Our utility customers feed single-phase taps from 600 A switchgear in underground vaults and pad-mounted cabinets. Each tap needs a shielded canister that holds one replaceable current-limiting fuse and stays safe when the vault floods.

1. Volume is 1,500 a year. Works cost is to stay under $650 without the fuse, and all tooling together under $150,000.
2. Ratings: 15 kV class, 8.3 kV to earth, 95 kV impulse, 34 kV AC for one minute, free of partial discharge at 11 kV, 200 A continuous.
3. It works at −30 to +65 °C and under 2 m of water. The outside must be earthed.
4. Fuse: 57 mm diameter, 363 to 373 mm long over its end pins, pins 14.3 mm diameter by 25.5 mm, 1.9 kg, 45 W lost at 80 A.
5. Supply: it bolts to a 600 A bushing to IEEE 386 figure 11 with a 5/8-11 stud, and must take a second 600 A accessory opposite.
6. Tap: a 200 A bushing well to IEEE 386 figure 3, with a 3/8-16 stud.
7. Mounting: four M10 bolts at 365 by 140 mm. The bushing's axis lies 70 mm above the mounting face, parallel to the 140 mm side and 167 ± 8 mm from the nearer bolt row.
8. Closed, it fits within 800 mm length, 240 mm width and 230 mm above the mounting face. Mass with fuse is 15 kg at most, so that one fitter can lift it.
9. One person changes the fuse on a dead circuit with one hook stick, whose tip is up to 18 mm thick. Both cable connections stay made. The stick needs no more than 250 N, and whatever opens must stay open by itself.
10. Any eye used to pull the fuse out must hold 2,224 N. The closed canister must take an 8 mm lock.
11. The maker moulds high-voltage rubber. Its largest press moulds rubber up to 520 mm long; metal may stick out of the mould.

The designer's answer:

**Air is the enemy**

The first question is what insulates the fuse. In air, a 95 kV impulse asks for about 160 mm of clearance. A steel box round a 57 mm fuse would then be 57 + 2 × 160 = 377 mm wide, against the 240 mm allowed. In 3 mm sheet and 700 mm long it would weigh about 32 kg, and it would still have to keep water out. Solid rubber replaces the clearance, so I choose EPDM in three layers: a conductive insert at line potential round each contact, insulation, and an earthed conductive shield, mostly 3 mm thick.

Between insert and shield the insulation is 8 mm at its thinnest, at the tap. Round the well's cup, 43 mm across inside a 59 mm shield, the surface stress is 95 / (21.5 × ln(29.5/21.5)) = 14 kV/mm on impulse. Round the contact ring's insert it is 13 kV/mm. The rounded ends see more: how much has still to be worked out, and their radii enlarged if it is too much for clean, void-free rubber. Then it must be proved on test.

The fuse needs air round it to slide. It runs in a wound glass-epoxy liner of 60 mm bore, with 1.5 mm of room all round. A conductive coat on the liner screens that air. If the coat ran the whole way it would bridge a blown fuse, so it is tied to the supply terminal only and stops 78 mm short of the tap's insert. The bare length is a weak spot for partial discharge; the field in its air at 11 kV must be calculated before the coat's end is fixed.

**Where the two cables go**

The simplest path puts supply at one end and tap at the other, but then a cable must come off to reach the fuse. Instead the supply tee closes one end, the tap's well stands on the side near the mouth, and the mouth is left for a plug that carries the fuse.

Tee and body in one moulding would be 568 mm long, and the press takes 520. I split them. The body has 455 mm of rubber, with the supply lug sticking out of the mould, and ends in a taper that grows from 72 to 96 mm across over 124 mm. The tee is stretched over it by 1.2 mm on the radius. From the tee's insert to the body's shield this greased joint is 68 mm long. A barb 1.5 mm high catches the tee's shield, and a two-part stainless clamp closes over it, earths both shields and carries the earth lug.

**Carrying 200 A past a removable fuse**

A copper lug takes the 5/8 in stud in a 12 mm thick spade, with about 170 mm² beside the hole. Into it screws a beryllium copper socket with eight fingers for the fuse's far pin. Each finger is 1.25 mm thick, about 5.8 mm wide and sprung 0.2 mm over 16.3 mm: 3 × 128,000 × 0.94 × 0.2 / 16.3³ = 17 N. Together they have 58 mm², so 3.5 A/mm². The socket is deep enough for the 373 mm fuse, whose body stops 1.5 mm short of the fingers.

At the mouth end the fuse's pin sits in a silvered brass socket under two set screws. The socket slides into a ring of sixteen fingers, which leads to a copper contact ring, a brazed post and the well's stud. The stud's thread relief has only 43 mm², or 4.7 A/mm² if it carried everything, but the flange face beside it shares the current.

**Bringing the plug home**

The plug is epoxy, cast between the live socket and an earthed aluminium cap, with 23 mm between the two metals. It must be rigid, because the rubber mouth seals by stretching over it: 0.7 mm on the radius, on a taper of 1 in 8. The sealed joint is 54 mm long. A rubber bead under the cap's flange is squeezed 1 mm, seals again and earths the cap.

I estimate 950 N to seat this. The stick may use 250 N, so a straight push fails. A screwed ring would need turning, which a hook stick does badly. A lever with two hooks does it: each hook catches a roller on the plug's cross rod and cams it in. About 1.5 mm from home the cam moves the plug 19 mm per radian, so the eye, 188 mm from the pivot, needs 950 × 19 / 188 = 96 N before friction. With friction I estimate 100 to 140 N greased and 185 N dry. Half the lever length would double the dry figure to 370 N and miss the limit.

Opening must also break the rubber's grip. The taper is free after 0.7 × 8 = 5.6 mm, and lobes behind the hooks push the plug out 11 mm as the lever swings up 70 degrees. Wave washers at the pivots hold it there by friction.

The pulling eye's 2,224 N sets the rod. If someone pulls on a latched plug, each roller takes 1,112 N, 29.6 mm outside the cap's hub. Bending is 1,112 × 29.6 / 98 = 336 MPa. Annealed 304 yields near 205 MPa, so rod and eye are 17-4PH, aged to about 800 MPa. The latch's sheet metal stays in 304: the hook's bridge over the roller sees about 110 MPa. The seated rubber's push, up to 1,300 N, raises these to about 530 and 175 MPa, without the lock hole beside the bridge.

The hooks pull on pivots in two cheeks, welded to a band behind the rubber mouth collar and to the mouth foot. At 1,300 N, my estimate for the cam's crest, the collar's 821 mm² shoulder would see 1.6 MPa if the bolted foot took nothing.

With its rod upright, a plug would slip between the cheeks. The hooks would miss it, and it could work loose under voltage behind a closed lever. So a rod stop, a 3 mm wall hollowed to a radius of 56 mm, stands on the mouth foot. The plug's flange, 53 mm in radius, passes it. An upright rod reaches 66 mm, and its roller strikes the wall 23 mm from home; the cheeks and the wall's ends catch a rod that is merely tilted. The pulling eye then lies under the lever's nose and stops it about 14 degrees short, where neither pin nor lock goes in. A push of 250 N, 9 mm above the foot, bends a 20 mm width of the wall at 250 × 9 / 30 = 75 MPa.

**Making 1,500 a year**

The moulds are where the tooling money must go. Die sets for the clamp, band, feet, rod stop, cheeks and arms would take a large share of $150,000, so these are laser cut from 3 and 4 mm sheet, rolled or bent to an inner radius of one thickness, and TIG welded. The earth strap is cut from 1.5 mm copper. Liner and well sleeve are sawn from wound tube. Conductors, cross rod and pivot pins are turned from bar. The rubber pieces need tapers and small undercuts so that cores come out. Fasteners, earth lug, ball-detent pin and fuse are bought.

The order follows the heat and the rubber. Lug, end cap, finger socket and liner go together first. The post is brazed to the contact ring before the insert is moulded over both; the finger ring is pressed in and this group is glued to the liner. The shield is stretched over the core and the insulation injected. Stud and sleeve follow, then the tee is pushed on and clamped. Latch and lever are welded away from the rubber. The band goes on open, is drawn snug and locked by one screw. The earth strap goes over two foot bolts, under their washers. The plug is cast, fitted with its fuse and seated; then come the pulling eye, the lever, the cross rod pressed through cap and eye, and the rollers.

**Check against the brief**

- Cost and tooling: not costed; parts and moulds must be priced before release. Laser-cut sheet, sawn tube, bar stock and bought hardware serve them.
- Ratings: impulse, withstand and partial discharge are to be tested. The 200 A path is sized as above; its temperature rise is to be tested.
- Environment: 45 W through about 0.2 m² gives a rise near 25 K, so the surface reaches about 90 °C in 65 °C air. The rubber adds 45 × ln(51/33) / (2π × 0.3 × 0.31) = 34 K, so at the liner it reaches about 124 °C, past the 90 °C usual for EPDM insulation: missed. Either the fuse's load is cut in hot air, which the buyer must be asked, or a rubber rated for this heat is needed. Sealing under 2 m and at −30 °C is to be tested, and holds only with tee and well mated. Both are open as shipped and must be mated before energising.
- Earthed outside: met once the foot bolts are tight. Only rubber joins the latch to the clamp and its earth lug, so a tinned copper strap, 20 by 1.5 mm, ties the two feet together under the bolts on one side. The glass-epoxy sleeve round the well is an insulator; it lies on the earthed shield.
- Fuse: met, 363 to 373 mm, with 1.5 mm of radial room in the liner and 0.8 mm at the ring's fingers.
- Supply and tap: met. The tee's tapers are 1.4 mm smaller in diameter than the bushing's cone, on both sides; the well is drawn to figure 3, with its 3/8-16 stud.
- Mounting: met, at 365 by 140 mm with the axis 70 mm up. The 38 by 12 mm slots allow at least 10 mm either way along the canister.
- Size: met at 718 by 210 by 204 mm closed. The raised lever reaches about 259 mm.
- Mass: met, about 13 kg with fuse.
- Fuse change: both cables stay on. Both eyes' 22 mm holes take the 18 mm tip. Stick force and the washers' hold on the raised lever are to be tested. One hook stick alone is missed: the set screws need a hand key once the plug is out. Before release they must give way to a collet that the fitter closes on the pin by hand; its grip and its heating at 200 A are to be tested, and it will cost more than two screws. How its taper and nut fit inside the socket, 57 mm across, has still to be worked out, and the model still has the set screws.
- Pulling eye and lock: the rod passes by calculation, at 530 of 800 MPa. The hooks, at 175 of 205 MPa, aren't shown to hold until the lock hole is counted, and may need thicker sheet. The whole path is to be tested at 2,224 N. The 8 mm lock fits 8.4 mm holes in the cheeks and 9 mm in the arms.

One danger is left: a plug that stands at the rod stop is neither sealed nor latched. The tap must not be made live until the lever is down and pinned. That rule doesn't close the matter: the buyer has still to say whether an interlock is needed.

design.py (build123d, millimetres) builds the pieces and their assembly, and ends with product, the parts list, where each made piece names the folder of its shop programs. Its other words: bodies: what moves as one, the first standing still; joins: how the copies of a body hold; joints: a tree, each at 0 in the pose drawn; after: joints that move first; holds_by: the pair that keeps a setting, or hand, or load; loose: taken away before the rest moves; stops: copies that meet at the end of a range; followers: pushed along until they touch; order: each copy with the way it comes from, and how far; show: about six seconds of the product at work; stands: false if it is held, hung or bolted down; mounted: what a wall, door or bench holds; comes_out: pulls right out; pushed: stays until it is moved on; in_place: wound, tied or threaded where it sits; yearly: how many are made in a year; spec: the ratings, loads, sizes and flows of such a product; tools: tool points with their payload. Part 1 of 2:

FILE: design.py
"""Moulded fuse canister, 15 kV class: a 600 A tee, a 200 A bushing well and a latched end plug."""

from functools import cache
from math import cos, radians, sin

from build123d import *

# x runs along the canister from the tee's axis to the lever; heights count from the canister's axis.

# Rubber housing
class_kv = 15
shield_wall = 3
body_r, mouth_x = 51, 526
collar_r = 53.5
tee_r, tee_half = 39.5, 105
leg_r, dome_depth = 56.5, 41
crotch_r = 4  # rounds the shields' inner edges, where the field is highest
leg_land_r, body_land_r, land_width = 58, 58.6, 15  # the clamp grips and earths tee and body by a land each; the tee's swells on the taper
stretch, plug_stretch = 1.2, 0.7  # of the rubber on the body's taper and on the plug
cuff_grip, barb_height, barb_x = 0.7, 1.5, 203  # the tee's shield grips the body's cuff and catches on its barb, under the clamp
squeeze, clamp_squeeze = 0.2, 1.2  # of the rubber under band and sleeve, and under the clamp
band_land, band_relief = 3, 1  # the band bears on two lands; between them the mouth swells freely on the plug
mouth_gap, bead_r, bead_height = 1, 50, 2.5  # the plug's flange squeezes a bead on the mouth, which loads the detent and earths the cap
face_x = mouth_x - mouth_gap
joint_x, joint_end_x, joint_r = 72, 196, 36  # taper between body and tee
tee_insert_x, tee_insert_r = 128, 43.5

# Tee faces: IEEE 386 figure 11 (elbow D), 1.4 under the bushing's cone and 1.5 under its collar
cone_tip_r, cone_foot_r, cone_length = 19.25, 25.35, 81
tee_cuff_r, tee_lip, tee_lead_in = 37.25, 1, 4
spade_t, spade_r, spade_end, spade_length, spade_hole = 12, 16, 17, 22, 17

# Bushing well: IEEE 386 figure 3
well_x, well_top = 444, 134
well_mouth_r, well_floor_r, well_depth, contact_depth = 22, 19, 73, 53
boss_r, boss_head_r, boss_room_r, boss_step_z = 35, 32.5, 29.5, 66
sleeve_z, sleeve_length, sleeve_r, sleeve_wall = 69, 45, 33.5, 2  # a rigid sleeve keeps the well at its size against the insert
stud_length, stud_tip, stud_hex, stud_flange, stud_washer = 34.1, 14.3, 14.3, 4, 1
stud_tip_d, stud_tip_pitch = 9.525, 25.4 / 16  # 3/8-16 UNC
stud_foot_d, stud_foot_pitch = 12.7, 25.4 / 13  # 1/2-13 UNC
relief, tip_relief = 3, 2.5  # thread reliefs
stud_foot = stud_length - stud_tip - stud_flange

# Fuse and its chamber
fuse_r, fuse_body, fuse_pin, pin_r, fuse_cap = 28.5, 312, 25.5, 7.15, 3
liner_x, liner_end_x, liner_in_r, liner_r = 76, 430, 30, 33
liner_seat, liner_step = 8, 0.5  # the turned seat at each end
screen_end_x = 340  # the liner's coat runs from the end cap to here, so that a bare length lies across an open fuse
cap_x, lug_end_x, lug_seat_r = 68, 84, 15
glue_gap, braze_gap, press_grip, finger_set = 0.1, 0.05, 0.04, 0.2
socket_thread, socket_pitch, socket_foot, socket_length = 22, 1.5, 27, 26  # deep enough for a fuse 373 long
socket_collar, socket_flats, socket_fingers, socket_slit, socket_slit_depth = 4, 24, 8, 1, 21
ring_r, ring_back, ring_front, ring_seat_r = 38, 22, 16, 31.75
fingers, finger_ring_length, finger_slit, finger_length = 16, 24, 4, 17
post_r, post_z = 12.5, 35
post_length = well_top - contact_depth - stud_flange - post_z

# End plug
plug_x, plug_small_r, plug_large_r = 462, 33, 41
contact_r, holder_length, holder_depth, set_screw_at = 29.5, 28, 25, -21
set_screw_d, set_screw_pitch, set_screw_length = 6.35, 25.4 / 20, 19.05  # 1/4-20 UNC
flange_r, flange_t, hub_r, hub_length = 53, 4, 31, 19
rod_x, rod_r, rod_half, rod_hole = 538, 5, 66, 9.98
roller_y, roller_r, roller_width, roller_bore, roller_play = 58, 7, 5, 6, 0.1
clip_groove, clip_t = 4, 0.7  # DIN 6799
clip_y = roller_y + roller_width + 2 * roller_play
eye_x, eye_r, eye_hole, eye_neck, eye_t, eye_slot = 586, 18, 22, 10, 4, 4.2
fuse_x = plug_x - holder_length + holder_depth - fuse_pin - fuse_body / 2

# Clamp, band and feet; each bend's inner radius is one thickness
thick, corner_r = 3, 2
clamp_x, clamp_width, clamp_r, clamp_wrap = 112, 111, body_land_r - clamp_squeeze, 158
ear_width, ear_reach, ear_hole_y, ear_hole = 19, 82, 73, 6.6
ear_angle, ear_gap = clamp_wrap / 2, 6  # the gap lets the screws take up the rubber
ear_top = ear_gap / 2 + thick
ear_drop = ((clamp_r + 2 * thick) * cos(radians(ear_angle)) - ear_top - thick) / sin(radians(ear_angle))
ear_root_y = (clamp_r + 2 * thick) * sin(radians(ear_angle)) + ear_drop * cos(radians(ear_angle))
ear_xs = (ear_width / 2, clamp_width - ear_width / 2)
tee_end_x = clamp_x + clamp_width - land_width
band_x, band_width, band_r = 490, 25, body_r - squeeze
band_start, band_wrap = 102, 354  # from the near side over the top
strap_start, strap_wrap = 62, 85
strap_slot = 12, 5.5  # the band goes on open, is drawn snug and locked by its screw; under the washers
foot_drop, foot_length, foot_width = 70, 164, 50
tee_foot_x, mouth_foot_x, bolt_xs, bolt_y = 171, 529, (167, 532), 70
slot_length, slot_width = 38, 12
bolt_head, bolt_length = 6.4, 20
rod_stop_r = 56  # a wall on the mouth foot lets the plug's flange by, but no rod that misses the forks
bond_t, bond_width, bond_hole = 1.5, 20, 11  # the earth strap from foot to foot, under the washers of two bolts

# Latch; the outlines count from the pivot
pivot_x, lift = 471, 70
cheek_y, cheek_top, cheek_drop, cheek_back, cheek_front = band_r + thick, 28, 25, 30, 87
spigot_r, stop_r, weld_tail, weld_play = 7, 5, 1.5, 0.1  # the pins pass through the cheeks and are welded inside
pivot_collar_r, pivot_collar_t, wave_t, wave_gap = 10, 1.7, 0.5, 0.7
bush_r, bush_bore, bush_seat, bush_seat_r = 4, 5.2, 1.5, 4.05  # the screw clamps the bush in the pin's recess, and the arm turns on it
arm_t, pivot_washer_t = 4, 1.2
bush_length = bush_seat + arm_t + wave_gap
cheek_face_y = cheek_y + thick
arm_y = cheek_face_y + pivot_collar_t
arm_face_y = arm_y + arm_t
reach = rod_x - pivot_x
draw_in, hook_reach, detent, overtravel = 11, 14, 0.7, 1  # the cams' stroke, where the hook catches, the crest, and the rubber's give
plug_travel, pin_travel = 440, 30
back_edge, back_slope, sag = 16, 15, 2  # with the plug out, the lever sinks these degrees further, onto the stop pins
stop_at = Vector((back_edge + stop_r) / cos(radians((lift + sag) / 2)), 0).rotate(Axis.Z, 90 + back_slope + (lift - sag) / 2)
lock_at, lock_r = (75, 14.5), 4
knee_x, knee_angle, arm_top, arm_bottom = 95, 50, 22, -32
leg_length = (arm_y - 3 * arm_t * (1 - cos(radians(knee_angle)))) / sin(radians(knee_angle))
nose_x = knee_x + 3 * arm_t * sin(radians(knee_angle)) + leg_length * cos(radians(knee_angle))
lever_eye_x, lever_eye_r, lever_eye_hole, lever_neck = 188, 18, 22, 20
lug_t, m5 = 2.5, 5  # the earth lug's tongue; the screws of band and pivots

axis_z = bolt_head + foot_drop


def polar(radius, angle):
    return radius * cos(radians(angle)), radius * sin(radians(angle))


def outline(points):
    """A sketch through (u, v), or (u, v, radius) where the corner is round."""
    with BuildSketch() as sketch:
        Polygon(*[p[:2] for p in points], align=None)
        for u, v, radius in (p for p in points if len(p) == 3):
            fillet(sketch.vertices().sort_by_distance((u, v, 0))[0], radius)
    return sketch.sketch


def turned(profile, plane=Plane.XY):
    """A profile of (length, radius), revolved about the plane's x axis."""
    with BuildPart() as part:
        with BuildSketch(plane):
            add(outline(profile))
        revolve(axis=Axis(plane.origin, plane.x_dir))
    return part.part


def arc_section(radius, thickness, start, wrap):
    """The section of a rolled strip; angles run from the near side over the top."""
    with BuildSketch() as sketch:
        with BuildLine():
            inner = CenterArc((0, 0), radius, 180 - start, -wrap)
            outer = CenterArc((0, 0), radius + thickness, 180 - start, -wrap)
            Line(inner @ 0, outer @ 0)
            Line(inner @ 1, outer @ 1)
        make_face()
    return sketch.sketch


WELL = Plane((well_x, 0, 0), x_dir=(0, 0, 1), z_dir=(0, 1, 0))
TEE = Plane((0, 0, 0), x_dir=(0, 1, 0), z_dir=(0, 0, 1))


# Conductors
lug_tap_depth, lug_drill_depth = 30, 35
lug_outside = [(-spade_end - 1, spade_r), (cap_x, spade_r), (cap_x, lug_seat_r + press_grip),
               (lug_end_x - 1.5, lug_seat_r + press_grip), (lug_end_x, lug_seat_r - 0.5)]


def tapped_hole(face, d, pitch, thread, depth):
    """The profile of a blind tapped hole in an end face, from its drill point outward."""
    core = round(d - pitch, 1) / 2
    return [(face - depth - 0.6 * core, 0), (face - depth, core), (face - thread, core), (face - thread, d / 2), (face, d / 2)]


def make_spade_lug():
    with BuildPart() as lug:
        add(turned([(-spade_end - 1, 0), *lug_outside, *tapped_hole(lug_end_x, socket_thread, socket_pitch, lug_tap_depth, lug_drill_depth)[::-1]]))
        with Locations((spade_length, spade_t / 2 + spade_r / 2, 0), (spade_length, -spade_t / 2 - spade_r / 2, 0)):
            Box(4 * spade_r, spade_r, 4 * spade_r, align=(Align.MAX, Align.CENTER, Align.CENTER), mode=Mode.SUBTRACT)
        with BuildSketch(Plane.XZ):
            Rectangle(2 * spade_r, 4 * spade_r, align=(Align.MAX, Align.CENTER))
            Circle(spade_end, mode=Mode.SUBTRACT)
            Circle(spade_hole / 2)  # for the bushing's 5/8-11 UNC stud
        extrude(amount=spade_t, both=True, mode=Mode.SUBTRACT)
    return lug.part


cap_length, cap_flange, cap_spigot_r = lug_end_x - cap_x, liner_x - cap_x, liner_in_r + liner_step - glue_gap
cap_outside = [(0, lug_seat_r + 0.5), (0, liner_r, 3), (cap_flange, liner_r), (cap_flange, cap_spigot_r),
               (cap_length - 1, cap_spigot_r), (cap_length, cap_spigot_r - 1)]
cap_inside = [(0, lug_seat_r + 0.5), (0.5, lug_seat_r), (cap_length, lug_seat_r)]


def make_end_cap():
    return turned(cap_outside + cap_inside[:0:-1])


socket_outside = [(-socket_foot, 9.8), (-socket_foot + 1.2, socket_thread / 2), (-relief, socket_thread / 2), (-relief, 9.8), (0, 9.8),
                  (0, 13.5), (socket_collar, 13.5), (socket_collar, 9.25, 1.5), (socket_length, 9.25)]
socket_inside = [(-socket_foot, 8), (socket_length - 6.2, 8), (socket_length - 5.6, pin_r - finger_set),
                 (socket_length - 3.7, pin_r - finger_set), (socket_length - 1.6, 7.4), (socket_length, 8.4)]  # spread at 12 degrees


def make_finger_socket():
    with BuildPart() as socket:
        add(turned(socket_outside + socket_inside[::-1]))
        with Locations(*[Location((socket_length, 0, 0), (turn, 0, 0)) for turn in range(0, 180, 360 // socket_fingers)]):
            Box(2 * socket_slit_depth, socket_thread, socket_slit, mode=Mode.SUBTRACT)
        with GridLocations(0, socket_flats + socket_collar, 1, 2):
            Box(2 * socket_collar, socket_collar, socket_thread, mode=Mode.SUBTRACT)  # spanner flats
    return socket.part


liner_length, liner_spigot_r = liner_end_x - liner_x, liner_r - liner_step
liner_socket = [(0, liner_in_r + liner_step), (liner_seat, liner_in_r + liner_step), (liner_seat, liner_in_r)]
liner_lead_in = [(liner_length, liner_in_r + 1), (liner_length - 3, liner_in_r)]
liner_spigot = [(liner_length, liner_spigot_r - 0.5), (liner_length - 1, liner_spigot_r),
                (liner_length - liner_seat, liner_spigot_r), (liner_length - liner_seat, liner_r)]


def make_liner():
    return turned([(0, liner_r), *liner_socket, *liner_lead_in[::-1], *liner_spigot])


# A lip at the ring's front leads the fuse in and hides the fingers' tips
finger_ring_x, lip_x = liner_end_x - well_x, ring_front - 5
ring_outside = [(-ring_back, ring_r, 2), (ring_front, ring_r, 2)]
ring_liner_seat = [(-ring_back, liner_spigot_r + glue_gap), (finger_ring_x, liner_spigot_r + glue_gap)]
ring_lip = [(lip_x, liner_in_r), (lip_x + 1, liner_in_r), (ring_front, liner_in_r + 2.2)]


@cache
def make_contact_ring():
    with BuildPart() as ring:
        add(turned([*ring_outside[::-1], *ring_liner_seat, (finger_ring_x, ring_seat_r), (lip_x, ring_seat_r), *ring_lip]))
        with BuildSketch(Plane.XY.offset(post_z)):
            Circle(post_r + braze_gap)
        extrude(amount=ring_r, mode=Mode.SUBTRACT)
    return ring.part


finger_wall, finger_root, finger_crest_r = 0.8, finger_ring_length - finger_length, contact_r - finger_set
finger_inside = [(0, ring_seat_r - finger_wall), (finger_root, ring_seat_r - finger_wall),
                 (finger_ring_length - 4, finger_crest_r), (finger_ring_length - 3, finger_crest_r), (finger_ring_length, liner_in_r)]
finger_outside = [(0, ring_seat_r + press_grip), (finger_root, ring_seat_r + press_grip), *[(x, r + finger_wall) for x, r in finger_inside[2:]]]


def make_finger_ring():
    with BuildPart() as ring:
        add(turned(finger_outside + finger_inside[::-1]))
        with BuildSketch(Plane.YZ.offset(finger_ring_length)):
            with PolarLocations(contact_r + 1, fingers):
                Rectangle(8, finger_slit)
        extrude(amount=-finger_length, mode=Mode.SUBTRACT)
    return ring.part


post_tap_depth, post_drill_depth = 19, 25
post_outside = [(0, post_r), (post_length, post_r, 2)]


def make_well_post():
    return turned([(0, 0), *post_outside, *tapped_hole(post_length, stud_foot_d, stud_foot_pitch, post_tap_depth, post_drill_depth)[::-1]])


stud_outside = [(-stud_foot, 5), (-stud_foot + 1.4, stud_foot_d / 2), (-relief, stud_foot_d / 2), (-relief, 5), (0, 5), (0, 8.15), (stud_flange, 8.15),
                (stud_flange, 3.7), (stud_flange + tip_relief, 3.7), (stud_flange + tip_relief, stud_tip_d / 2),
                (stud_flange + stud_tip - 1.1, stud_tip_d / 2), (stud_flange + stud_tip, 3.7)]


def make_well_stud():
    with BuildPart() as stud:
        add(turned([(-stud_foot, 0), *stud_outside, (stud_flange + stud_tip, 0)]))
        with BuildSketch(Plane.YZ.offset(stud_washer)):
            Circle(stud_hex)
            RegularPolygon(stud_hex / 2, 6, major_radius=False, mode=Mode.SUBTRACT)
        extrude(amount=stud_flange, mode=Mode.SUBTRACT)
    return stud.part


# Main body: conductive shield, insulation and conductive insert, cured together
def plug_seat_r(x):
    return plug_small_r - plug_stretch + (plug_large_r - plug_small_r) * (x - plug_x) / (mouth_x - plug_x)


@cache
def body_cavities():
    """The plug's seat and the bushing well."""
    seat_x, floor_z = well_x + ring_front, well_top - well_depth
    seat = turned([(seat_x, 0), (seat_x, plug_seat_r(seat_x)), (mouth_x, plug_seat_r(mouth_x)), (mouth_x, 0)])
    well = turned([(floor_z, 0), (floor_z, well_floor_r, 3), (well_top, well_mouth_r, 1), (well_top, well_mouth_r + 3), (well_top + 1, 0)], WELL)
    return seat, well


@cache
def body_room():
    # all that lies inside the body's shield, and the bare taper that enters the tee
    with BuildPart() as room:
        add(turned([(joint_x, 0), (joint_x, joint_r), (joint_end_x, body_r - shield_wall),
                    (face_x - shield_wall, body_r - shield_wall), (face_x - shield_wall, 0)]))
        add(turned([(0, 0), (0, boss_room_r), (well_top, boss_room_r), (well_top, 0)], WELL))
        fillet(room.edges().filter_by(GeomType.BSPLINE), crotch_r)
    return room.part


cuff_r, collar_x = leg_r - shield_wall + cuff_grip, band_x + band_width
barb = [(barb_x - 1.5, cuff_r + barb_height), (barb_x, cuff_r + barb_height), (barb_x, cuff_r), (tee_end_x, cuff_r)]
body_cuff = [(joint_end_x, body_r), *barb, (tee_end_x, body_land_r), (tee_end_x + land_width, body_land_r, 1), (tee_end_x + land_width, body_r)]
band_seat = [(band_x + band_land, body_r), (band_x + band_land + 1, body_r - band_relief),
             (collar_x - band_land - 1, body_r - band_relief), (collar_x - band_land, body_r), (collar_x, body_r)]
mouth_collar = [(collar_x, collar_r), (face_x - 2, collar_r), (face_x + bead_height, bead_r, 1.5), (face_x, bead_r - 4)]  # its slope leads the band on


@cache
def body_outside():
    neck_r, head_z = sleeve_r - sleeve_wall + squeeze, sleeve_z + sleeve_length + 3
    with BuildPart() as outside:
        add(turned([(joint_end_x, 0), *body_cuff, *band_seat, *mouth_collar, (face_x, 0)]))
        add(turned([(0, 0), (0, boss_r), (boss_step_z, boss_r), (boss_step_z, boss_head_r), (sleeve_z, boss_head_r), (sleeve_z, neck_r),
                    (head_z, neck_r), (head_z, boss_head_r), (well_top, boss_head_r, 2), (well_top, 0)], WELL))
        fillet(outside.edges().filter_by(GeomType.BSPLINE), 3)
    return outside.part


def make_well_sleeve():
    return turned([(0, sleeve_r - sleeve_wall), (0, sleeve_r), (sleeve_length, sleeve_r), (sleeve_length, sleeve_r - sleeve_wall)])


@cache
def make_body_shield():
    with BuildPart() as shield:
        add(body_outside())
        add([body_room(), body_cavities()[0]], mode=Mode.SUBTRACT)
    return shield.part


@cache
def insert_outside():
    # a sleeve over the contact ring and a cup round the well's floor
    back, front, cup_z, cup_r = well_x - ring_back - 4, well_x + ring_front + 8, well_top - well_depth + 7, 21.5
    with BuildPart() as outside:
        add(turned([(back, 0), (back, ring_r + 2, 4), (front, ring_r + 2, 4), (front, 0)]))
        add(turned([(0, 0), (0, cup_r), (cup_z, cup_r, 2), (cup_z, 0)], WELL))
    return outside.part


def chamber():
    # the room of end cap, liner and fuse
    return turned([(cap_x, 0), (cap_x, liner_r), (well_x - ring_back, liner_r), (well_x - ring_back, 0)])


@cache
def make_body_insert():
    with BuildPart() as insert:
        add(insert_outside())
        add([chamber(), *body_cavities()], mode=Mode.SUBTRACT)
        with Locations((well_x, 0, 0)):
            add(turned([(-ring_back, 0), *ring_outside, (ring_front, 0)]), mode=Mode.SUBTRACT)
            Cylinder(post_r, well_top, align=(Align.CENTER, Align.CENTER, Align.MIN), mode=Mode.SUBTRACT)
    return insert.part


def make_body_insulation():
    with BuildPart() as insulation:
        add(body_room())
        add([insert_outside(), chamber(), *body_cavities()], mode=Mode.SUBTRACT)
    return insulation.part


# Tee: the same three layers
def joint_seat_r(x):
    return joint_r - stretch + (body_r - shield_wall - joint_r) * (x - joint_x) / (joint_end_x - joint_x)


def domed_leg(wall, end_x):
    with BuildPart() as leg:
        with BuildSketch():
            with BuildLine():
                crown = EllipticalCenterArc((0, 0), dome_depth - wall, leg_r - wall, 90, arc_size=82)
                Polyline(crown @ 1, ((crown @ 1).X, 0), (end_x, 0), (end_x, leg_r - wall), crown @ 0)
            make_face()
        revolve(axis=Axis.X)
    return leg.part


@cache
def tee_outside():
    with BuildPart() as outside:
        add(domed_leg(0, tee_end_x))
        Cylinder(tee_r, 2 * tee_half, rotation=(90, 0, 0))
        fillet(outside.edges().filter_by(GeomType.BSPLINE), 3)
        with Locations((clamp_x + land_width / 2, 0, 0)):
            Cylinder(leg_land_r, land_width, rotation=(0, 90, 0))
    return outside.part


cone_y = spade_t / 2 + cone_length
tee_cuff = [(cone_y, 0), (cone_y, tee_cuff_r), (tee_half - tee_lead_in, tee_cuff_r), (tee_half, tee_r - tee_lip)]
tee_mouth = [(joint_end_x, 0), (joint_end_x, leg_r - shield_wall), (barb_x - 3.5, leg_r - shield_wall), *[(x, r - cuff_grip) for x, r in barb]]


@cache
def tee_room():
    # what the insulation fills
    with BuildPart() as room:
        add(domed_leg(shield_wall, joint_end_x))
        Cylinder(tee_r - shield_wall, 2 * cone_y, rotation=(90, 0, 0))
        fillet(room.edges().filter_by(GeomType.BSPLINE), crotch_r)
    return room.part


def make_tee_shield():
    cuff = turned([*tee_cuff, (tee_half, 0)], TEE)
    with BuildPart() as shield:
        add(tee_outside())
        add([tee_room(), turned([*tee_mouth, (tee_end_x, 0)]), cuff, cuff.mirror(Plane.XZ)], mode=Mode.SUBTRACT)
    return shield.part


@cache
def tee_cavities():
    # the two bushing cones, and the seat of lug and body
    half = [(spade_t / 2, cone_tip_r), (cone_y, cone_foot_r, 3), (cone_y, leg_r), (tee_half, leg_r), (tee_half, 0)]
    cones = turned([(-p[0], *p[1:]) for p in half[::-1]] + half, TEE)
    seat = turned([(0, 0), (0, spade_r - squeeze), (32, spade_r - squeeze, 4), (cap_x - 10, joint_seat_r(joint_x), 4), (joint_x, joint_seat_r(joint_x)),
                   (joint_end_x, joint_seat_r(joint_end_x)), (joint_end_x, 0)])
    return cones, seat


@cache
def tee_insert_outside():
    # a cage at the lug's potential round the bolted joint and the fuse's far end
    with BuildPart() as outside:
        add(turned([(0, 0), (0, spade_r + 4), (30, spade_r + 4, 6), (cap_x - 12, joint_r + 3, 8), (tee_insert_x, tee_insert_r, 2.5), (tee_insert_x, 0)]))
        add(turned([(-23, 0), (-23, 24, 2.5), (23, 24, 2.5), (23, 0)], TEE))
    return outside.part


@cache
def make_tee_insert():
    with BuildPart() as insert:
        add(tee_insert_outside())
        add(tee_cavities(), mode=Mode.SUBTRACT)
    return insert.part


def make_tee_insulation():
    with BuildPart() as insulation:
        add(tee_room())
        add([tee_insert_outside(), *tee_cavities()], mode=Mode.SUBTRACT)
    return insulation.part


# End plug: epoxy cast between the live fuse socket and the earthed cap
holder_anchor = [(0, 18), (4, 18, 2), (10, 22, 6), (23, 22, 9)]
holder_outside = [(-holder_length, fuse_r, 1), (-20, fuse_r), (-15, contact_r), (0, contact_r), *holder_anchor]
holder_bore_r = 7.25
holder_inside = [(-holder_length, holder_bore_r + 0.5), (-holder_length + 0.5, holder_bore_r), (holder_depth - holder_length, holder_bore_r)]
set_screw_turns = (45, -45)


@cache
def make_fuse_socket():
    with BuildPart() as socket:
        add(turned([*holder_outside, (holder_anchor[-1][0], 0), (holder_depth - holder_length, 0), *holder_inside[::-1]]))
        with Locations(*[Location((set_screw_at, 0, 0), (turn, 0, 0)) for turn in set_screw_turns]):
            Cylinder(set_screw_d / 2, contact_r, align=(Align.CENTER, Align.CENTER, Align.MIN), mode=Mode.SUBTRACT)
    return socket.part


plug_cap_anchor = [(-18, 22, 8), (-9, 22), (-9, 19), (-4, 19), (-4, 22), (0, 22)]
plug_cap_outside = [*plug_cap_anchor, (0, flange_r, 0.8), (flange_t, flange_r, 0.8), (flange_t, hub_r), (hub_length, hub_r, 1.5)]


@cache
def make_plug_cap():
    with BuildPart() as cap:
        add(turned([(plug_cap_anchor[0][0], 0), *plug_cap_outside, (hub_length, 0)]))
        with Locations((rod_x - mouth_x, 0, 0)):
            Cylinder(rod_hole / 2, 2 * flange_r, rotation=(90, 0, 0), mode=Mode.SUBTRACT)
        with Locations((flange_t, 0, 0)):
            Box(hub_length, eye_slot, 2 * flange_r, align=(Align.MIN, Align.CENTER, Align.CENTER), mode=Mode.SUBTRACT)
    return cap.part


def make_plug_body():
    length = mouth_x - plug_x
    cap_room = [(length + p[0], *p[1:]) for p in plug_cap_anchor]
    return turned([(0, plug_small_r, 2), (length, plug_large_r), *cap_room[::-1], (cap_room[0][0], 0), (holder_anchor[-1][0], 0), *holder_anchor[::-1]])


journal_r = (roller_bore - roller_play) / 2
rod_end = [(roller_y, rod_r), (roller_y, journal_r), (clip_y, journal_r), (clip_y, clip_groove / 2), (clip_y + clip_t + 0.05, clip_groove / 2),
           (clip_y + clip_t + 0.05, journal_r), (rod_half - 0.4, journal_r), (rod_half, journal_r - 0.4), (rod_half, 0)]


def make_guide_rod():
    return turned([(-x, r) for x, r in rod_end[::-1]] + rod_end)


def make_roller():
    return turned([(0, roller_bore / 2), (0, roller_r), (roller_width, roller_r), (roller_width, roller_bore / 2)])


def eye_blank():
    """A closed ring whose root fills the cap's slot; it counts from the guide rod, which pins it there."""
    back, front, centre = mouth_x + flange_t - rod_x, mouth_x + hub_length - rod_x, eye_x - rod_x
    half = [(back, hub_r), (front, hub_r, 1.5), (front, eye_neck / 2, 4), (centre, eye_neck / 2)]
    with BuildSketch() as eye:
        add(outline(half + [(p[0], -p[1], *p[2:]) for p in half[::-1]]))
        with Locations((centre, 0)):
            Circle(eye_r)
            Circle(eye_hole / 2, mode=Mode.SUBTRACT)
        fillet(eye.vertices().filter_by_position(Axis.X, centre - eye_r, centre), 6)
        Circle(rod_r + 0.15, mode=Mode.SUBTRACT)
    return eye.sketch


def make_pulling_eye():
    with BuildPart() as eye:
        with BuildSketch():
            add(eye_blank())
        extrude(amount=eye_t)
    return eye.part


# Clamp, band and feet
def make_clamp_half():
    middle = clamp_r + thick / 2
    with BuildPart() as half:
        with BuildSketch(Plane.YZ):
            with BuildLine():
                roll = CenterArc((0, 0), middle, 90, -ear_angle)
                drop = PolarLine(roll @ 1, ear_drop, -ear_angle)
                bend = JernArc(drop @ 1, drop % 1, 1.5 * thick, ear_angle)
                Line(bend @ 1, (ear_reach, ear_top - thick / 2))
                mirror(about=Plane.YZ)
            trace(line_width=thick)
        extrude(amount=clamp_width)
        with BuildSketch(Plane.YZ.offset(ear_width)):
            with Locations(Location(drop @ 1, (0, 0, 90 - ear_angle))):
                Rectangle(3 * ear_width, ear_width, align=(Align.CENTER, Align.MAX))
            mirror(about=Plane.YZ)
        extrude(amount=clamp_width - 2 * ear_width, mode=Mode.SUBTRACT)
        uprights = half.edges().filter_by(Axis.Z).group_by(Axis.Y)
        fillet(uprights[0] + uprights[-1], corner_r)
        with Locations(*[(x, y, 0) for x in ear_xs for y in (-ear_hole_y, ear_hole_y)]):
            Hole(ear_hole / 2)
    return half.part


def rolled_strip(radius, start, wrap, hole):
    with BuildPart() as strip:
        with BuildSketch(Plane.YZ):
            add(arc_section(radius, thick, start, wrap))
        extrude(amount=band_width)
        with BuildSketch():
            with Locations((band_width / 2, 0)):
                add(hole)
        extrude(amount=radius + 2 * thick, mode=Mode.SUBTRACT)
    return strip.part


def make_mouth_band():
    return rolled_strip(band_r, band_start, -band_wrap, Circle(m5 / 2))  # tapped


def make_lap_strap():
    return rolled_strip(band_r + thick, strap_start, strap_wrap, SlotOverall(*strap_slot, rotation=90))


def foot_base():
    with BuildSketch() as base:
        Rectangle(foot_width, foot_length)
        fillet(base.vertices(), corner_r)
        with Locations((0, -bolt_y), (0, bolt_y)):
            SlotOverall(slot_length, slot_width, mode=Mode.SUBTRACT)  # M10 or 3/8 in bolts at 365 x 140
    return base.sketch


web_half, web_root = cheek_y + thick, 2 * thick - foot_drop


def foot_web(saddle_r, top, *shoulder_r):
    """The upright of a foot, about the canister's axis."""
    with BuildSketch() as web:
        add(outline([(-web_half, web_root), (web_half, web_root), (web_half, top, *shoulder_r), (-web_half, top, *shoulder_r)]))
        Circle(saddle_r, mode=Mode.SUBTRACT)
    return web.sketch


def foot(web):
    with BuildPart() as bracket:
        with BuildSketch(Plane.XY.offset(-foot_drop)):
            add(foot_base())
        extrude(amount=thick)
        with BuildSketch(Plane.YZ.offset(foot_width / 2)):
            with Locations((0, thick / 2 - foot_drop)):
                Rectangle(2 * web_half, thick)
        revolve(axis=Axis((foot_width / 2, 0, web_root), (0, -1, 0)), revolution_arc=90)
        with BuildSketch(Plane.YZ.offset(foot_width / 2 + thick)):
            add(web)
        extrude(amount=thick)
    return bracket.part


tee_saddle, mouth_saddle = (clamp_r + thick, -35, 5), (band_r + thick, -cheek_drop)


def make_tee_foot():
    return foot(foot_web(*tee_saddle))


def make_mouth_foot():
    return foot(foot_web(*mouth_saddle))


def make_rod_stop():
    sole = thick - foot_drop
    with BuildPart() as stop:
        with BuildSketch(Plane.YZ):
            add(outline([(-cheek_y, sole), (cheek_y, sole), (cheek_y, -cheek_drop), (-cheek_y, -cheek_drop)]))
            Circle(rod_stop_r, mode=Mode.SUBTRACT)
        extrude(amount=thick)
    return stop.part


def make_earth_strap():
    pitch = bolt_xs[1] - bolt_xs[0]
    with BuildPart() as strap:
        with BuildSketch():
            SlotCenterToCenter(pitch, bond_width)
            with Locations((-pitch / 2, 0), (pitch / 2, 0)):
                Circle(bond_hole / 2, mode=Mode.SUBTRACT)
        extrude(amount=bond_t)
    return strap.part


# Latch
def cheek_blank():
    slot, flare = rod_r + 0.2, 5
    heel, toe, sole = mouth_foot_x - pivot_x - 22, mouth_foot_x - pivot_x + 8, thick - foot_drop
    with BuildSketch() as cheek:
        add(outline([(-cheek_back, cheek_top, 6), (-cheek_back, 0, 10), (0, -cheek_drop, 10), (heel, -cheek_drop, 2), (heel, sole),
                     (toe, sole), (cheek_front, -cheek_drop, 10), (cheek_front, -slot - flare, 2), (cheek_front - flare, -slot, 4),
                     (reach, -slot), (reach, slot), (cheek_front - flare, slot, 4), (cheek_front, slot + flare, 2), (cheek_front, cheek_top, 6)]))
        with Locations((reach, 0)):
            SlotCenterPoint((-1, 0), (0, 0), 2 * slot, mode=Mode.SUBTRACT)
        for place, radius in ((lock_at, lock_r + 0.2), (stop_at, stop_r + weld_play), ((0, 0), spigot_r + weld_play)):
            with Locations(place):
                Circle(radius, mode=Mode.SUBTRACT)
    return cheek.sketch


def make_fork_cheek():
    with BuildPart() as cheek:
        with BuildSketch():
            add(cheek_blank())
        extrude(amount=thick)
    return cheek.part


stop_pin_length = 10
pivot_outside = [(-thick - weld_tail, spigot_r), (0, spigot_r), (0, pivot_collar_r), (pivot_collar_t, pivot_collar_r)]
pivot_floor = pivot_collar_t - bush_seat


def make_pivot_pin():
    recess = [(pivot_collar_t, bush_seat_r), (pivot_floor, bush_seat_r), (pivot_floor, m5 / 2)]
    return turned([(pivot_outside[0][0], m5 / 2), *pivot_outside, *recess])  # tapped through


def make_stop_pin():
    with BuildPart() as pin:
        Cylinder(stop_r, stop_pin_length, align=(Align.CENTER, Align.CENTER, Align.MIN))
    return pin.part


def arm_side():
    back = [(x, (back_edge + x * sin(radians(back_slope))) / cos(radians(back_slope))) for x in (-44, 36)]
    seat, hook, lobe = roller_r + 0.15, reach + roller_r + roller_play, reach - roller_r + draw_in
    with BuildSketch() as side:
        add(outline([(-53, -27, 7), (-15, -32, 30), (16, -54, 30), (*polar(lobe + 4, -43), 12), (hook - 2 * seat - overtravel, 0),
                     (hook, 0), (*polar(hook - detent, -4.5), 20), (*polar(hook + hook_reach, -33), 2),
                     (knee_x, arm_bottom), (knee_x, arm_top), (*back[1], 30), (*back[0], 12)]))
        with Locations((hook - seat - overtravel / 2, 0)):
            SlotCenterToCenter(overtravel, 2 * seat, mode=Mode.SUBTRACT)
        for place, radius in ((lock_at, lock_r + 0.5), ((0, 0), bush_r + 0.1)):
            with Locations(place):
                Circle(radius, mode=Mode.SUBTRACT)
    return side.sketch


def arm_leg():
    return outline([(0, arm_bottom), (leg_length, arm_bottom), (leg_length, 0), (0, arm_top)])


def arm_eye():
    middle, centre = arm_bottom / 2, lever_eye_x - nose_x
    with BuildSketch() as eye:
        add(outline([(0, arm_bottom), (10, arm_bottom, 5), (20, middle - lever_neck / 2, 5), (centre, middle - lever_neck / 2),
                     (centre, middle + lever_neck / 2), (20, middle + lever_neck / 2, 5), (10, 0, 5), (0, 0)]))
        with Locations((centre, middle)):
            Circle(lever_eye_r)
            Circle(lever_eye_hole / 2, mode=Mode.SUBTRACT)
    return eye.sketch


@cache
def make_near_arm():
    knee = Axis((knee_x, arm_t - arm_y, 0), (0, 0, 1))
    nose = Axis((nose_x, -2 * arm_t, 0), (0, 0, 1))
    leg_plane = Plane((knee_x + arm_t * sin(radians(knee_angle)), arm_t - arm_y - arm_t * cos(radians(knee_angle)), 0),
                      x_dir=polar(1, knee_angle), z_dir=polar(1, knee_angle - 90))
    with BuildPart() as arm:
        for plane, panel in ((Plane.XZ.offset(arm_y), arm_side()), (leg_plane, arm_leg()), (Plane.XZ.shift_origin((nose_x, 0, 0)), arm_eye())):
            with BuildSketch(plane):
                add(panel)
            extrude(amount=arm_t)
        for axis, y, top in ((knee, -arm_y, arm_top), (nose, 0, 0)):
            with BuildSketch(Plane.YZ.offset(axis.position.X)):
                with Locations((y, top)):
                    Rectangle(arm_t, top - arm_bottom, align=Align.MAX)
            revolve(axis=axis, revolution_arc=knee_angle)
    return arm.part


def make_far_arm():
    return make_near_arm().mirror(Plane.XZ)


def make_pivot_bush():
    return turned([(0, bush_bore / 2), (0, bush_r), (bush_length, bush_r), (bush_length, bush_bore / 2)])


# Bought parts
UP = Plane((0, 0, 0), x_dir=(0, 0, 1), z_dir=(0, 1, 0))


def make_button_screw(d, length, head_d, head_h, key):
    with BuildPart() as screw:
        add(turned([(-length, 0), (-length, d / 2), (0, d / 2), (0, head_d / 2), (head_h, head_d / 2, 0.8 * head_h), (head_h, 0)], UP))
        with BuildSketch(Plane.XY.offset(head_h)):
            RegularPolygon(key / 2, 6, major_radius=False)
        extrude(amount=-0.6 * head_h, mode=Mode.SUBTRACT)
    return screw.part


def make_nut(d, flats, height):
    with BuildPart() as nut:
        with BuildSketch():
            RegularPolygon(flats / 2, 6, major_radius=False)
        extrude(amount=height)
        add(turned([(0, d / 2), (0, flats / 2), (0.1 * flats, 0.65 * flats), (height - 0.1 * flats, 0.65 * flats),
                    (height, flats / 2), (height, d / 2)], UP), mode=Mode.INTERSECT)
    return nut.part


def make_lock_nut():
    with BuildPart() as nut:
        add(make_nut(6, 10, 5.2))
        add(turned([(5.2, 3), (5.2, 4.7), (7, 4), (7, 3)], UP))
    return nut.part


def make_foot_bolt():
    with BuildPart() as bolt:
        add(make_nut(0, 16, bolt_head))
        add(turned([(-bolt_length, 0), (-bolt_length, 4.4), (0.6 - bolt_length, 5), (0, 5), (0, 0)], UP))
    return bolt.part


def make_washer(bore, d, t):
    return turned([(0, bore / 2), (0, d / 2), (t, d / 2), (t, bore / 2)], UP)


def make_clip():
    with BuildPart() as clip:
        add(make_washer(clip_groove, 9, clip_t))
        Box(9, 0.8 * clip_groove, 4 * clip_t, align=(Align.MIN, Align.CENTER, Align.CENTER), mode=Mode.SUBTRACT)
    return clip.part


def make_set_screw():
    with BuildPart() as screw:
        add(turned([(0, 0), (0, 1.6), (1.6, set_screw_d / 2), (set_screw_length, set_screw_d / 2), (set_screw_length, 0)], UP))
        with BuildSketch(Plane.XY.offset(set_screw_length)):
            RegularPolygon(3.175 / 2, 6, major_radius=False)
        extrude(amount=-4, mode=Mode.SUBTRACT)
    return screw.part


def make_locking_pin():
    with BuildPart() as pin:
        add(turned([(-15, 0), (-15, lock_r, 2), (0, lock_r), (0, 6), (7, 6, 1), (7, 0)], UP))
        with Locations((0, 10, 5)):
            Torus(10, 0.7)  # pull ring
    return pin.part


def make_earth_lug():
    with BuildPart() as lug:
        with BuildSketch(Plane.XZ):
            add(outline([(-9.5, 0), (12, 0, 3), (18, 8, 1), (21, 8), (21, 8 + lug_t), (16.5, 8 + lug_t, 3), (10.5, lug_t, 1), (-9.5, lug_t)]))
        extrude(amount=8.5, both=True)
        Hole(ear_hole / 2)
        with BuildSketch(Plane.YZ.offset(19)):
            with Locations((0, 13)):
                RectangleRounded(15, 15, 2.5)
                RectangleRounded(10, 9, 1.5, mode=Mode.SUBTRACT)
        extrude(amount=18)
        with Locations((27, 0, 14)):
            Cylinder(3, 10, align=(Align.CENTER, Align.CENTER, Align.MIN))
        with Locations((27, 0, 26)):
            Cylinder(5, 4)
        with Locations((27, 0, 28)):
            Box(1.2, 10, 3, mode=Mode.SUBTRACT)
    return lug.part


def make_fuse_tube():
    half = fuse_body / 2 - fuse_cap
    return turned([(-half, 0), (-half, fuse_r), (half, fuse_r), (half, 0)])


def make_fuse_cap():
    return turned([(-fuse_cap, 0), (-fuse_cap, fuse_r), (0, fuse_r, 2), (0, pin_r), (fuse_pin - 1, pin_r), (fuse_pin, pin_r - 1), (fuse_pin, 0)])


def at(x, y=0, z=0, turn=(0, 0, 0)):
    """A place measured from the crossing of the tee's and the canister's axes."""
    return Location((x, y, axis_z + z), turn)


def both_sides(x, y):
    """Both sides of the latch, z pointing outward."""
    return [at(x, side * y, 0, (-90 * side, 0, 0)) for side in (-1, 1)]

ears = [(clamp_x + x, y) for y in (ear_hole_y, -ear_hole_y) for x in ear_xs]
bolts = [(x, y) for x in bolt_xs for y in (-bolt_y, bolt_y)]  # as shipped; their spare length is for the mounting plate
band_screw_x, lap_top = band_x + band_width / 2, band_r + 2 * thick  # two washers keep the screw's tip off the rubber

if __name__ == "__main__":
    clamp_half, cheek, bush = make_clamp_half(), make_fork_cheek(), make_pivot_bush()
    assembly = Compound(children=[
        at(0) * make_body_shield(),  # Body shield-1
        at(0) * make_body_insulation(),  # Body insulation-1
        at(0) * make_body_insert(),  # Body insert-1
        at(well_x, 0, sleeve_z, (0, -90, 0)) * make_well_sleeve(),  # Well sleeve-1
        at(0) * make_tee_shield(),  # Tee shield-1
        at(0) * make_tee_insulation(),  # Tee insulation-1
        at(0) * make_tee_insert(),  # Tee insert-1
        at(0) * make_spade_lug(),  # Spade lug-1
        at(cap_x) * make_end_cap(),  # End cap-1
        at(lug_end_x) * make_finger_socket(),  # Finger socket-1
        at(liner_x) * make_liner(),  # Liner-1
        at(well_x) * make_contact_ring(),  # Contact ring-1
        at(well_x + finger_ring_x) * make_finger_ring(),  # Finger ring-1
        at(well_x, 0, post_z, (0, -90, 0)) * make_well_post(),  # Well post-1
        at(well_x, 0, post_z + post_length, (0, -90, 0)) * make_well_stud(),  # Well stud-1
        at(plug_x) * make_plug_body(),  # Plug body-1
        at(plug_x) * make_fuse_socket(),  # Fuse socket-1
        at(mouth_x) * make_plug_cap(),  # Plug cap-1
        at(rod_x, turn=(0, 0, 90)) * make_guide_rod(),  # Guide rod-1
        *[place * Rot(0, -90, 0) * make_roller() for place in both_sides(rod_x, roller_y + roller_play)],  # Roller
        *[place * make_clip() for place in both_sides(rod_x, clip_y)],  # Roller clip
        at(rod_x, eye_t / 2, 0, (90, 0, 0)) * make_pulling_eye(),  # Pulling eye-1
        *[at(plug_x + set_screw_at, turn=(turn, 0, 0)) * Pos(0, 0, pin_r) * make_set_screw() for turn in set_screw_turns],  # Set screw
        at(fuse_x) * make_fuse_tube(),  # Fuse tube-1
        *[at(fuse_x + way * fuse_body / 2, turn=(0, 0, 90 - 90 * way)) * make_fuse_cap() for way in (1, -1)],  # Fuse cap
        *[at(clamp_x, turn=(turn, 0, 0)) * clamp_half for turn in (180, 0)],  # Clamp half
        at(tee_foot_x) * make_tee_foot(),  # Tee foot-1
        at(*ears[3], ear_top) * make_earth_lug(),  # Earth lug-1
        *[at(*ear, ear_top + lug_t * (ear == ears[3])) * make_button_screw(6, 25, 10.5, 3.3, 4) for ear in ears],  # Clamp screw
        at(*ears[3], ear_gap / 2, (180, 0, 0)) * make_nut(6, 10, 3),  # Lug nut-1
        *[at(*ear, -ear_top, (180, 0, 0)) * make_lock_nut() for ear in ears],  # Clamp nut
        at(mouth_foot_x, turn=(0, 0, 180)) * make_mouth_foot(),  # Mouth foot-1
        at(mouth_foot_x + foot_width / 2 - thick) * make_rod_stop(),  # Rod stop-1
        at(band_x) * make_mouth_band(),  # Mouth band-1
        at(band_x) * make_lap_strap(),  # Lap strap-1
        *[at(band_screw_x, 0, lap_top + n) * make_washer(5.3, 10, 1) for n in range(2)],  # Band washer
        at(band_screw_x, 0, lap_top + 2) * make_button_screw(m5, 8, 9.5, 2.75, 3),  # Band screw-1
        *[at(pivot_x, y, 0, (90, 0, 0)) * cheek for y in (-cheek_y, cheek_face_y)],  # Fork cheek
        *[Pos(stop_at.X, 0, stop_at.Y) * place * make_stop_pin() for place in both_sides(pivot_x, cheek_y - weld_tail)],  # Stop pin
        *[place * Rot(0, -90, 0) * make_pivot_pin() for place in both_sides(pivot_x, cheek_face_y)],  # Pivot pin
        at(pivot_x) * make_near_arm(),  # Near arm-1
        at(pivot_x) * make_far_arm(),  # Far arm-1
        *[place * Rot(0, -90, 0) * bush for place in both_sides(pivot_x, arm_y - bush_seat)],  # Pivot bush
        *[place * make_washer(8.4, 15, wave_t) for place in both_sides(pivot_x, arm_face_y)],  # Wave washer
        *[place * make_washer(5.3, 15, pivot_washer_t) for place in both_sides(pivot_x, arm_face_y + wave_gap)],  # Pivot washer
        *[place * make_button_screw(m5, 12, 9.5, 2.75, 3) for place in both_sides(pivot_x, arm_face_y + wave_gap + pivot_washer_t)],  # Pivot screw
        at(pivot_x + lock_at[0], arm_face_y, lock_at[1], (-90, 0, 0)) * make_locking_pin(),  # Locking pin-1
        *[at(*bolt, -foot_drop, (180, 0, 0)) * make_foot_bolt() for bolt in bolts],  # Foot bolt
        at(sum(bolt_xs) / 2, bolt_y, thick - foot_drop) * make_earth_strap(),  # Earth strap-1
        *[at(*bolt, thick + bond_t * (bolt[1] > 0) - foot_drop) * make_washer(10.5, 20, 2) for bolt in bolts],  # Foot washer
        *[at(*bolt, thick + bond_t * (bolt[1] > 0) + 2 - foot_drop) * make_nut(10, 16, 8.4) for bolt in bolts],  # Foot nut
    ])


def made(name, material, finish, **more):
    return {name: {"folder": name.lower().replace(" ", "_"), "material": material, "finish": finish, **more}}


def stainless(name):
    return {"bought": name, "material": "stainless steel 304", "finish": "stainless steel"}


def thread(male, d, pitch, start, end):
    return {"male": male, "d": d, "pitch": pitch, "from": start, "to": end}


def put(names, way, travel):
    return {"put": names, "from": way, "travel": travel}


def copies(name, count):
    return [f"{name}-{n + 1}" for n in range(count)]


RIGHT, LEFT, NEAR, FAR, ABOVE, BELOW = [1, 0, 0], [-1, 0, 0], [0, -1, 0], [0, 1, 0], [0, 0, 1], [0, 0, -1]
EPDM, STEEL, HARD_STEEL = "rubber EPDM", "stainless steel 304", "stainless steel 17-4PH"
FUSE = "current-limiting fuse 8.3 kV 80 A 50 kA, 57 x 363"
SIDES = (1, NEAR), (2, FAR)
pivot = [pivot_x, 0, axis_z]

product = {
    "name": "Moulded fuse canister, 15 kV class",
    "yearly": 1500,
    "pieces": {
        **made("Body shield", EPDM, "black plastic"),
        **made("Body insulation", EPDM, "#2b2b2b plastic"),
        **made("Body insert", EPDM, "black rubber"),
        **made("Well sleeve", "filament-wound GRP", "black plastic"),
        **made("Tee shield", EPDM, "black plastic"),
        **made("Tee insulation", EPDM, "#2b2b2b plastic"),
        **made("Tee insert", EPDM, "black rubber"),
        **made("Spade lug", "copper ETP", "tin", threads=[thread(False, socket_thread, socket_pitch, [lug_end_x, 0, 0], [lug_end_x - lug_tap_depth, 0, 0])]),
        **made("End cap", "brass C360", "brass"),
        **made("Finger socket", "beryllium copper", "silver", threads=[thread(True, socket_thread, socket_pitch, [-socket_foot, 0, 0], [-relief, 0, 0])]),
        **made("Liner", "filament-wound GRP", "#4a5a3c plastic"),
        **made("Contact ring", "copper OFHC", "tin"),
        **made("Finger ring", "beryllium copper", "silver", flexible=True),
        **made("Well post", "copper CuCr1Zr", "tin", threads=[
            thread(False, stud_foot_d, stud_foot_pitch, [post_length, 0, 0], [post_length - post_tap_depth, 0, 0])]),
        **made("Well stud", "copper CuCr1Zr", "tin", threads=[
            thread(True, stud_foot_d, stud_foot_pitch, [-stud_foot, 0, 0], [-relief, 0, 0]),
            thread(True, stud_tip_d, stud_tip_pitch, [stud_flange + tip_relief, 0, 0], [stud_flange + stud_tip, 0, 0])]),
        **made("Plug body", "cast epoxy", "white plastic"),
        **made("Fuse socket", "brass C360", "silver"),
        **made("Plug cap", "aluminium 6061-T6", "tin"),
        **made("Guide rod", HARD_STEEL, "stainless steel"),
        **made("Pulling eye", HARD_STEEL, "stainless steel"),
        **made("Roller", "phosphor bronze", "bronze"),
        **made("Clamp half", STEEL, "stainless steel"),
        **made("Tee foot", STEEL, "stainless steel"),
        **made("Mouth foot", STEEL, "stainless steel"),
        **made("Rod stop", STEEL, "stainless steel"),
        **made("Earth strap", "copper ETP", "tin"),
        **made("Mouth band", STEEL, "stainless steel"),
        **made("Lap strap", STEEL, "stainless steel"),
        **made("Fork cheek", STEEL, "stainless steel"),
        **made("Pivot pin", STEEL, "stainless steel"),
        **made("Stop pin", STEEL, "stainless steel"),
        **made("Near arm", STEEL, "stainless steel"),
        **made("Far arm", STEEL, "stainless steel"),
        **made("Pivot bush", "phosphor bronze", "bronze"),
        "Set screw": {**stainless("set screw 1/4-20 x 3/4 in, cup point, 1/8 in key"),
                      "threads": [thread(True, set_screw_d, set_screw_pitch, [0, 0, 0], [0, 0, set_screw_length])]},
        "Fuse tube": {"bought": FUSE, "material": "filament-wound GRP", "finish": "#b5452a plastic", "grams": 1660},
        "Fuse cap": {"bought": FUSE, "material": "brass", "finish": "tin", "grams": 120},
        "Earth lug": {"bought": "offset-tongue earth lug with screw, to 25 mm2, M6 hole", "material": "copper", "finish": "copper"},
        "Locking pin": stainless("ball-detent pin 8 x 15, grip 10, with ring"),  # its sprung ball, which keeps it in, is not drawn
        "Clamp screw": stainless("ISO7380 M6x25"),
        "Lug nut": stainless("ISO4035 M6"),  # bolts the earth lug to the upper ear, whatever the clamp's tension
        "Clamp nut": stainless("ISO7040 M6"),
        "Band screw": {"bought": "ISO7380 M5x8", "material": "brass", "finish": "brass"},
        "Band washer": {"bought": "ISO7089 M5", "material": "brass", "finish": "brass"},
        "Wave washer": stainless("DIN137 M8"),  # form A: 8.4 x 15 x 0.5, about 1.3 high when free
        "Roller clip": stainless("DIN6799 4"),
        "Pivot washer": stainless("large washer ISO 7093, 5.3 x 15 x 1.2"),
        "Pivot screw": stainless("ISO7380 M5x12"),
        "Foot bolt": stainless("ISO4017 M10x20"),
        "Foot washer": stainless("ISO7089 M10"),
        "Foot nut": stainless("ISO4032 M10"),
    },
    "bodies": {
        "canister": ["Body shield-1"],
        "lever": ["Near arm-1", "Far arm-1"],
        "plug": ["Plug body-1", "Fuse socket-1", "Plug cap-1", "Guide rod-1", "Pulling eye-1", "Fuse tube-1",
                 *copies("Fuse cap", 2), *copies("Set screw", 2), *copies("Roller", 2), *copies("Roller clip", 2)],
        "pin": ["Locking pin-1"],
    },
    "joins": [
        ["End cap-1", "Spade lug-1", "press"],  # knurled
        ["Liner-1", "End cap-1", "glue"],  # conductive epoxy, which ties the liner's coat to this terminal alone
        ["Liner-1", "Contact ring-1", "glue"],  # plain epoxy, on the bare end
        ["Well post-1", "Contact ring-1", "solder"],  # silver braze, by torch
        ["Finger ring-1", "Contact ring-1", "press"],  # knurled
        *[["Body insert-1", name, "overmould"] for name in ("Contact ring-1", "Well post-1")],
        *[["Body insulation-1", name, "overmould"] for name in ("Body shield-1", "Body insert-1", "Liner-1", "End cap-1")],
        *[["Tee insulation-1", name, "overmould"] for name in ("Tee shield-1", "Tee insert-1")],
        ["Tee insulation-1", "Body insulation-1", "press"],  # stretched on, greased
        ["Tee shield-1", "Body shield-1", "snap"],  # the clamp keeps the barb in its groove
        ["Well sleeve-1", "Body shield-1", "press"],  # pushed over the boss's head
        ["Guide rod-1", "Plug cap-1", "press"],  # knurled
        *[["Plug body-1", name, "overmould"] for name in ("Fuse socket-1", "Plug cap-1")],
        *[[half, name, "clamp"] for half in copies("Clamp half", 2) for name in ("Tee shield-1", "Body shield-1")],
        ["Mouth band-1", "Body shield-1", "clamp"],  # behind the collar
        # thread locker
        ["Finger socket-1", "Spade lug-1", "glue"],
        *[[f"Pivot screw-{n}", f"Pivot pin-{n}", "glue"] for n in (1, 2)],
        # TIG welds
        ["Tee foot-1", "Clamp half-1", "weld"],
        ["Mouth foot-1", "Mouth band-1", "weld"],
        ["Rod stop-1", "Mouth foot-1", "weld"],
        *[[cheek, name, "weld"] for cheek in copies("Fork cheek", 2) for name in ("Mouth band-1", "Mouth foot-1")],
        *[[f"{pin}-{n}", f"Fork cheek-{n}", "weld"] for pin in ("Pivot pin", "Stop pin") for n in (1, 2)],
        ["Near arm-1", "Far arm-1", "weld"],
        ["Lap strap-1", "Mouth band-1", "weld"],  # spot welds on the far side of the band's gap; the screw closes the near side
    ],
    "joints": [
        {"name": "pin", "type": "slide", "on": "canister", "moves": "pin", "at": [pivot_x + lock_at[0], cheek_y, axis_z + lock_at[1]], "axis": FAR,
         "range": [0, pin_travel], "loose": True},
        {"name": "lever", "type": "hinge", "on": "canister", "moves": "lever", "at": pivot, "axis": NEAR, "range": [0, lift],
         "after": {"pin": pin_travel}, "holds_by": ["Wave washer-1", "Near arm-1"]},  # both washers hold it up; detent and pin hold it shut
        {"name": "plug", "type": "slide", "on": "canister", "moves": "plug", "at": [plug_x, 0, axis_z], "axis": RIGHT, "range": [-overtravel, plug_travel],
         "after": {"pin": pin_travel, "lever": lift}, "comes_out": True},
    ],
    "followers": [{"joint": "plug", "between": ["Roller-1", "Near arm-1"], "pushed": True}],
    "stops": [
        {"joint": "lever", "at": 0, "between": ["Near arm-1", "Roller-1"]},
        {"joint": "lever", "at": lift, "between": ["Near arm-1", "Stop pin-1"]},
        {"joint": "plug", "at": 0, "between": ["Plug cap-1", "Body shield-1"]},
    ],
    "order": [
        put(["Spade lug-1"], ABOVE, 50),
        put(["End cap-1"], RIGHT, 30),
        put(["Finger socket-1"], RIGHT, 40),
        put(["Liner-1"], RIGHT, 50),
        {"group": "ring", "steps": [{"put": ["Contact ring-1"]}, put(["Well post-1"], ABOVE, 20), {"put": ["Body insert-1"], "in_place": "poured"},
                                    put(["Finger ring-1"], LEFT, 45)]},  # pressed in by its root, flush with the liner's seat
        put(["@ring"], RIGHT, 30),
        put(["Body shield-1"], LEFT, 560),  # stretched over the well post
        {"put": ["Body insulation-1"], "in_place": "poured"},
        put(["Well stud-1"], ABOVE, 90),
        put(["Well sleeve-1"], ABOVE, 70),
        {"group": "tee", "steps": [{"put": ["Tee shield-1"]}, put(["Tee insert-1"], RIGHT, 260), {"put": ["Tee insulation-1"], "in_place": "poured"}]},
        put(["@tee"], LEFT, 260),
        {"group": "saddle", "steps": [{"put": ["Tee foot-1"]}, put(["Clamp half-1"], ABOVE, 60)]},
        put(["@saddle"], BELOW, 80),
        {"group": "cover", "steps": [
            {"put": ["Clamp half-2"]}, put(["Earth lug-1"], ABOVE, 30), put(copies("Clamp screw", 4), ABOVE, 30), put(["Lug nut-1"], BELOW, 25)]},
        put(["@cover"], ABOVE, 80),
        put(copies("Clamp nut", 4), BELOW, 20),
        {"group": "latch", "steps": [
            {"put": ["Mouth band-1"]}, put(["Lap strap-1"], ABOVE, 30), put(["Mouth foot-1"], BELOW, 50), put(["Rod stop-1"], ABOVE, 30),
            *[put([f"{name}-{n}"], way, 30) for n, way in SIDES for name in ("Fork cheek", "Pivot pin", "Stop pin")]]},
        put(["@latch"], RIGHT, 120),
        *[put([name], ABOVE, 20) for name in (*copies("Band washer", 2), "Band screw-1")],
        put(copies("Foot bolt", 4), BELOW, 30),
        put(["Earth strap-1"], ABOVE, 17),
        put(copies("Foot washer", 4), ABOVE, 17),
        put(copies("Foot nut", 4), ABOVE, 16),
        {"group": "plug", "steps": [
            {"put": ["Fuse socket-1"]}, put(["Plug cap-1"], RIGHT, 30), {"put": ["Plug body-1"], "in_place": "poured"},
            put(["Fuse tube-1", *copies("Fuse cap", 2)], LEFT, 40),
            *[put([screw], [0, *polar(1, 90 + turn)], 30) for screw, turn in zip(copies("Set screw", 2), set_screw_turns)]]},
        put(["@plug"], RIGHT, 600),
        put(["Pulling eye-1"], RIGHT, 30),
        {"group": "lever", "steps": [{"put": ["Near arm-1"]}, put(["Far arm-1"], FAR, 30)]},  # welded and passivated before it is hung
        put(["@lever"], RIGHT, 220),
        *[put([f"{name}-{n}"], way, 20) for n, way in SIDES for name in ("Pivot bush", "Wave washer", "Pivot washer", "Pivot screw")],
        put(["Guide rod-1"], FAR, 135),  # a fixture holds the plug home
        *[put([f"Roller-{n}"], way, 15) for n, way in SIDES],
        put(copies("Roller clip", 2), LEFT, 15),
        put(["Locking pin-1"], FAR, pin_travel),
    ],
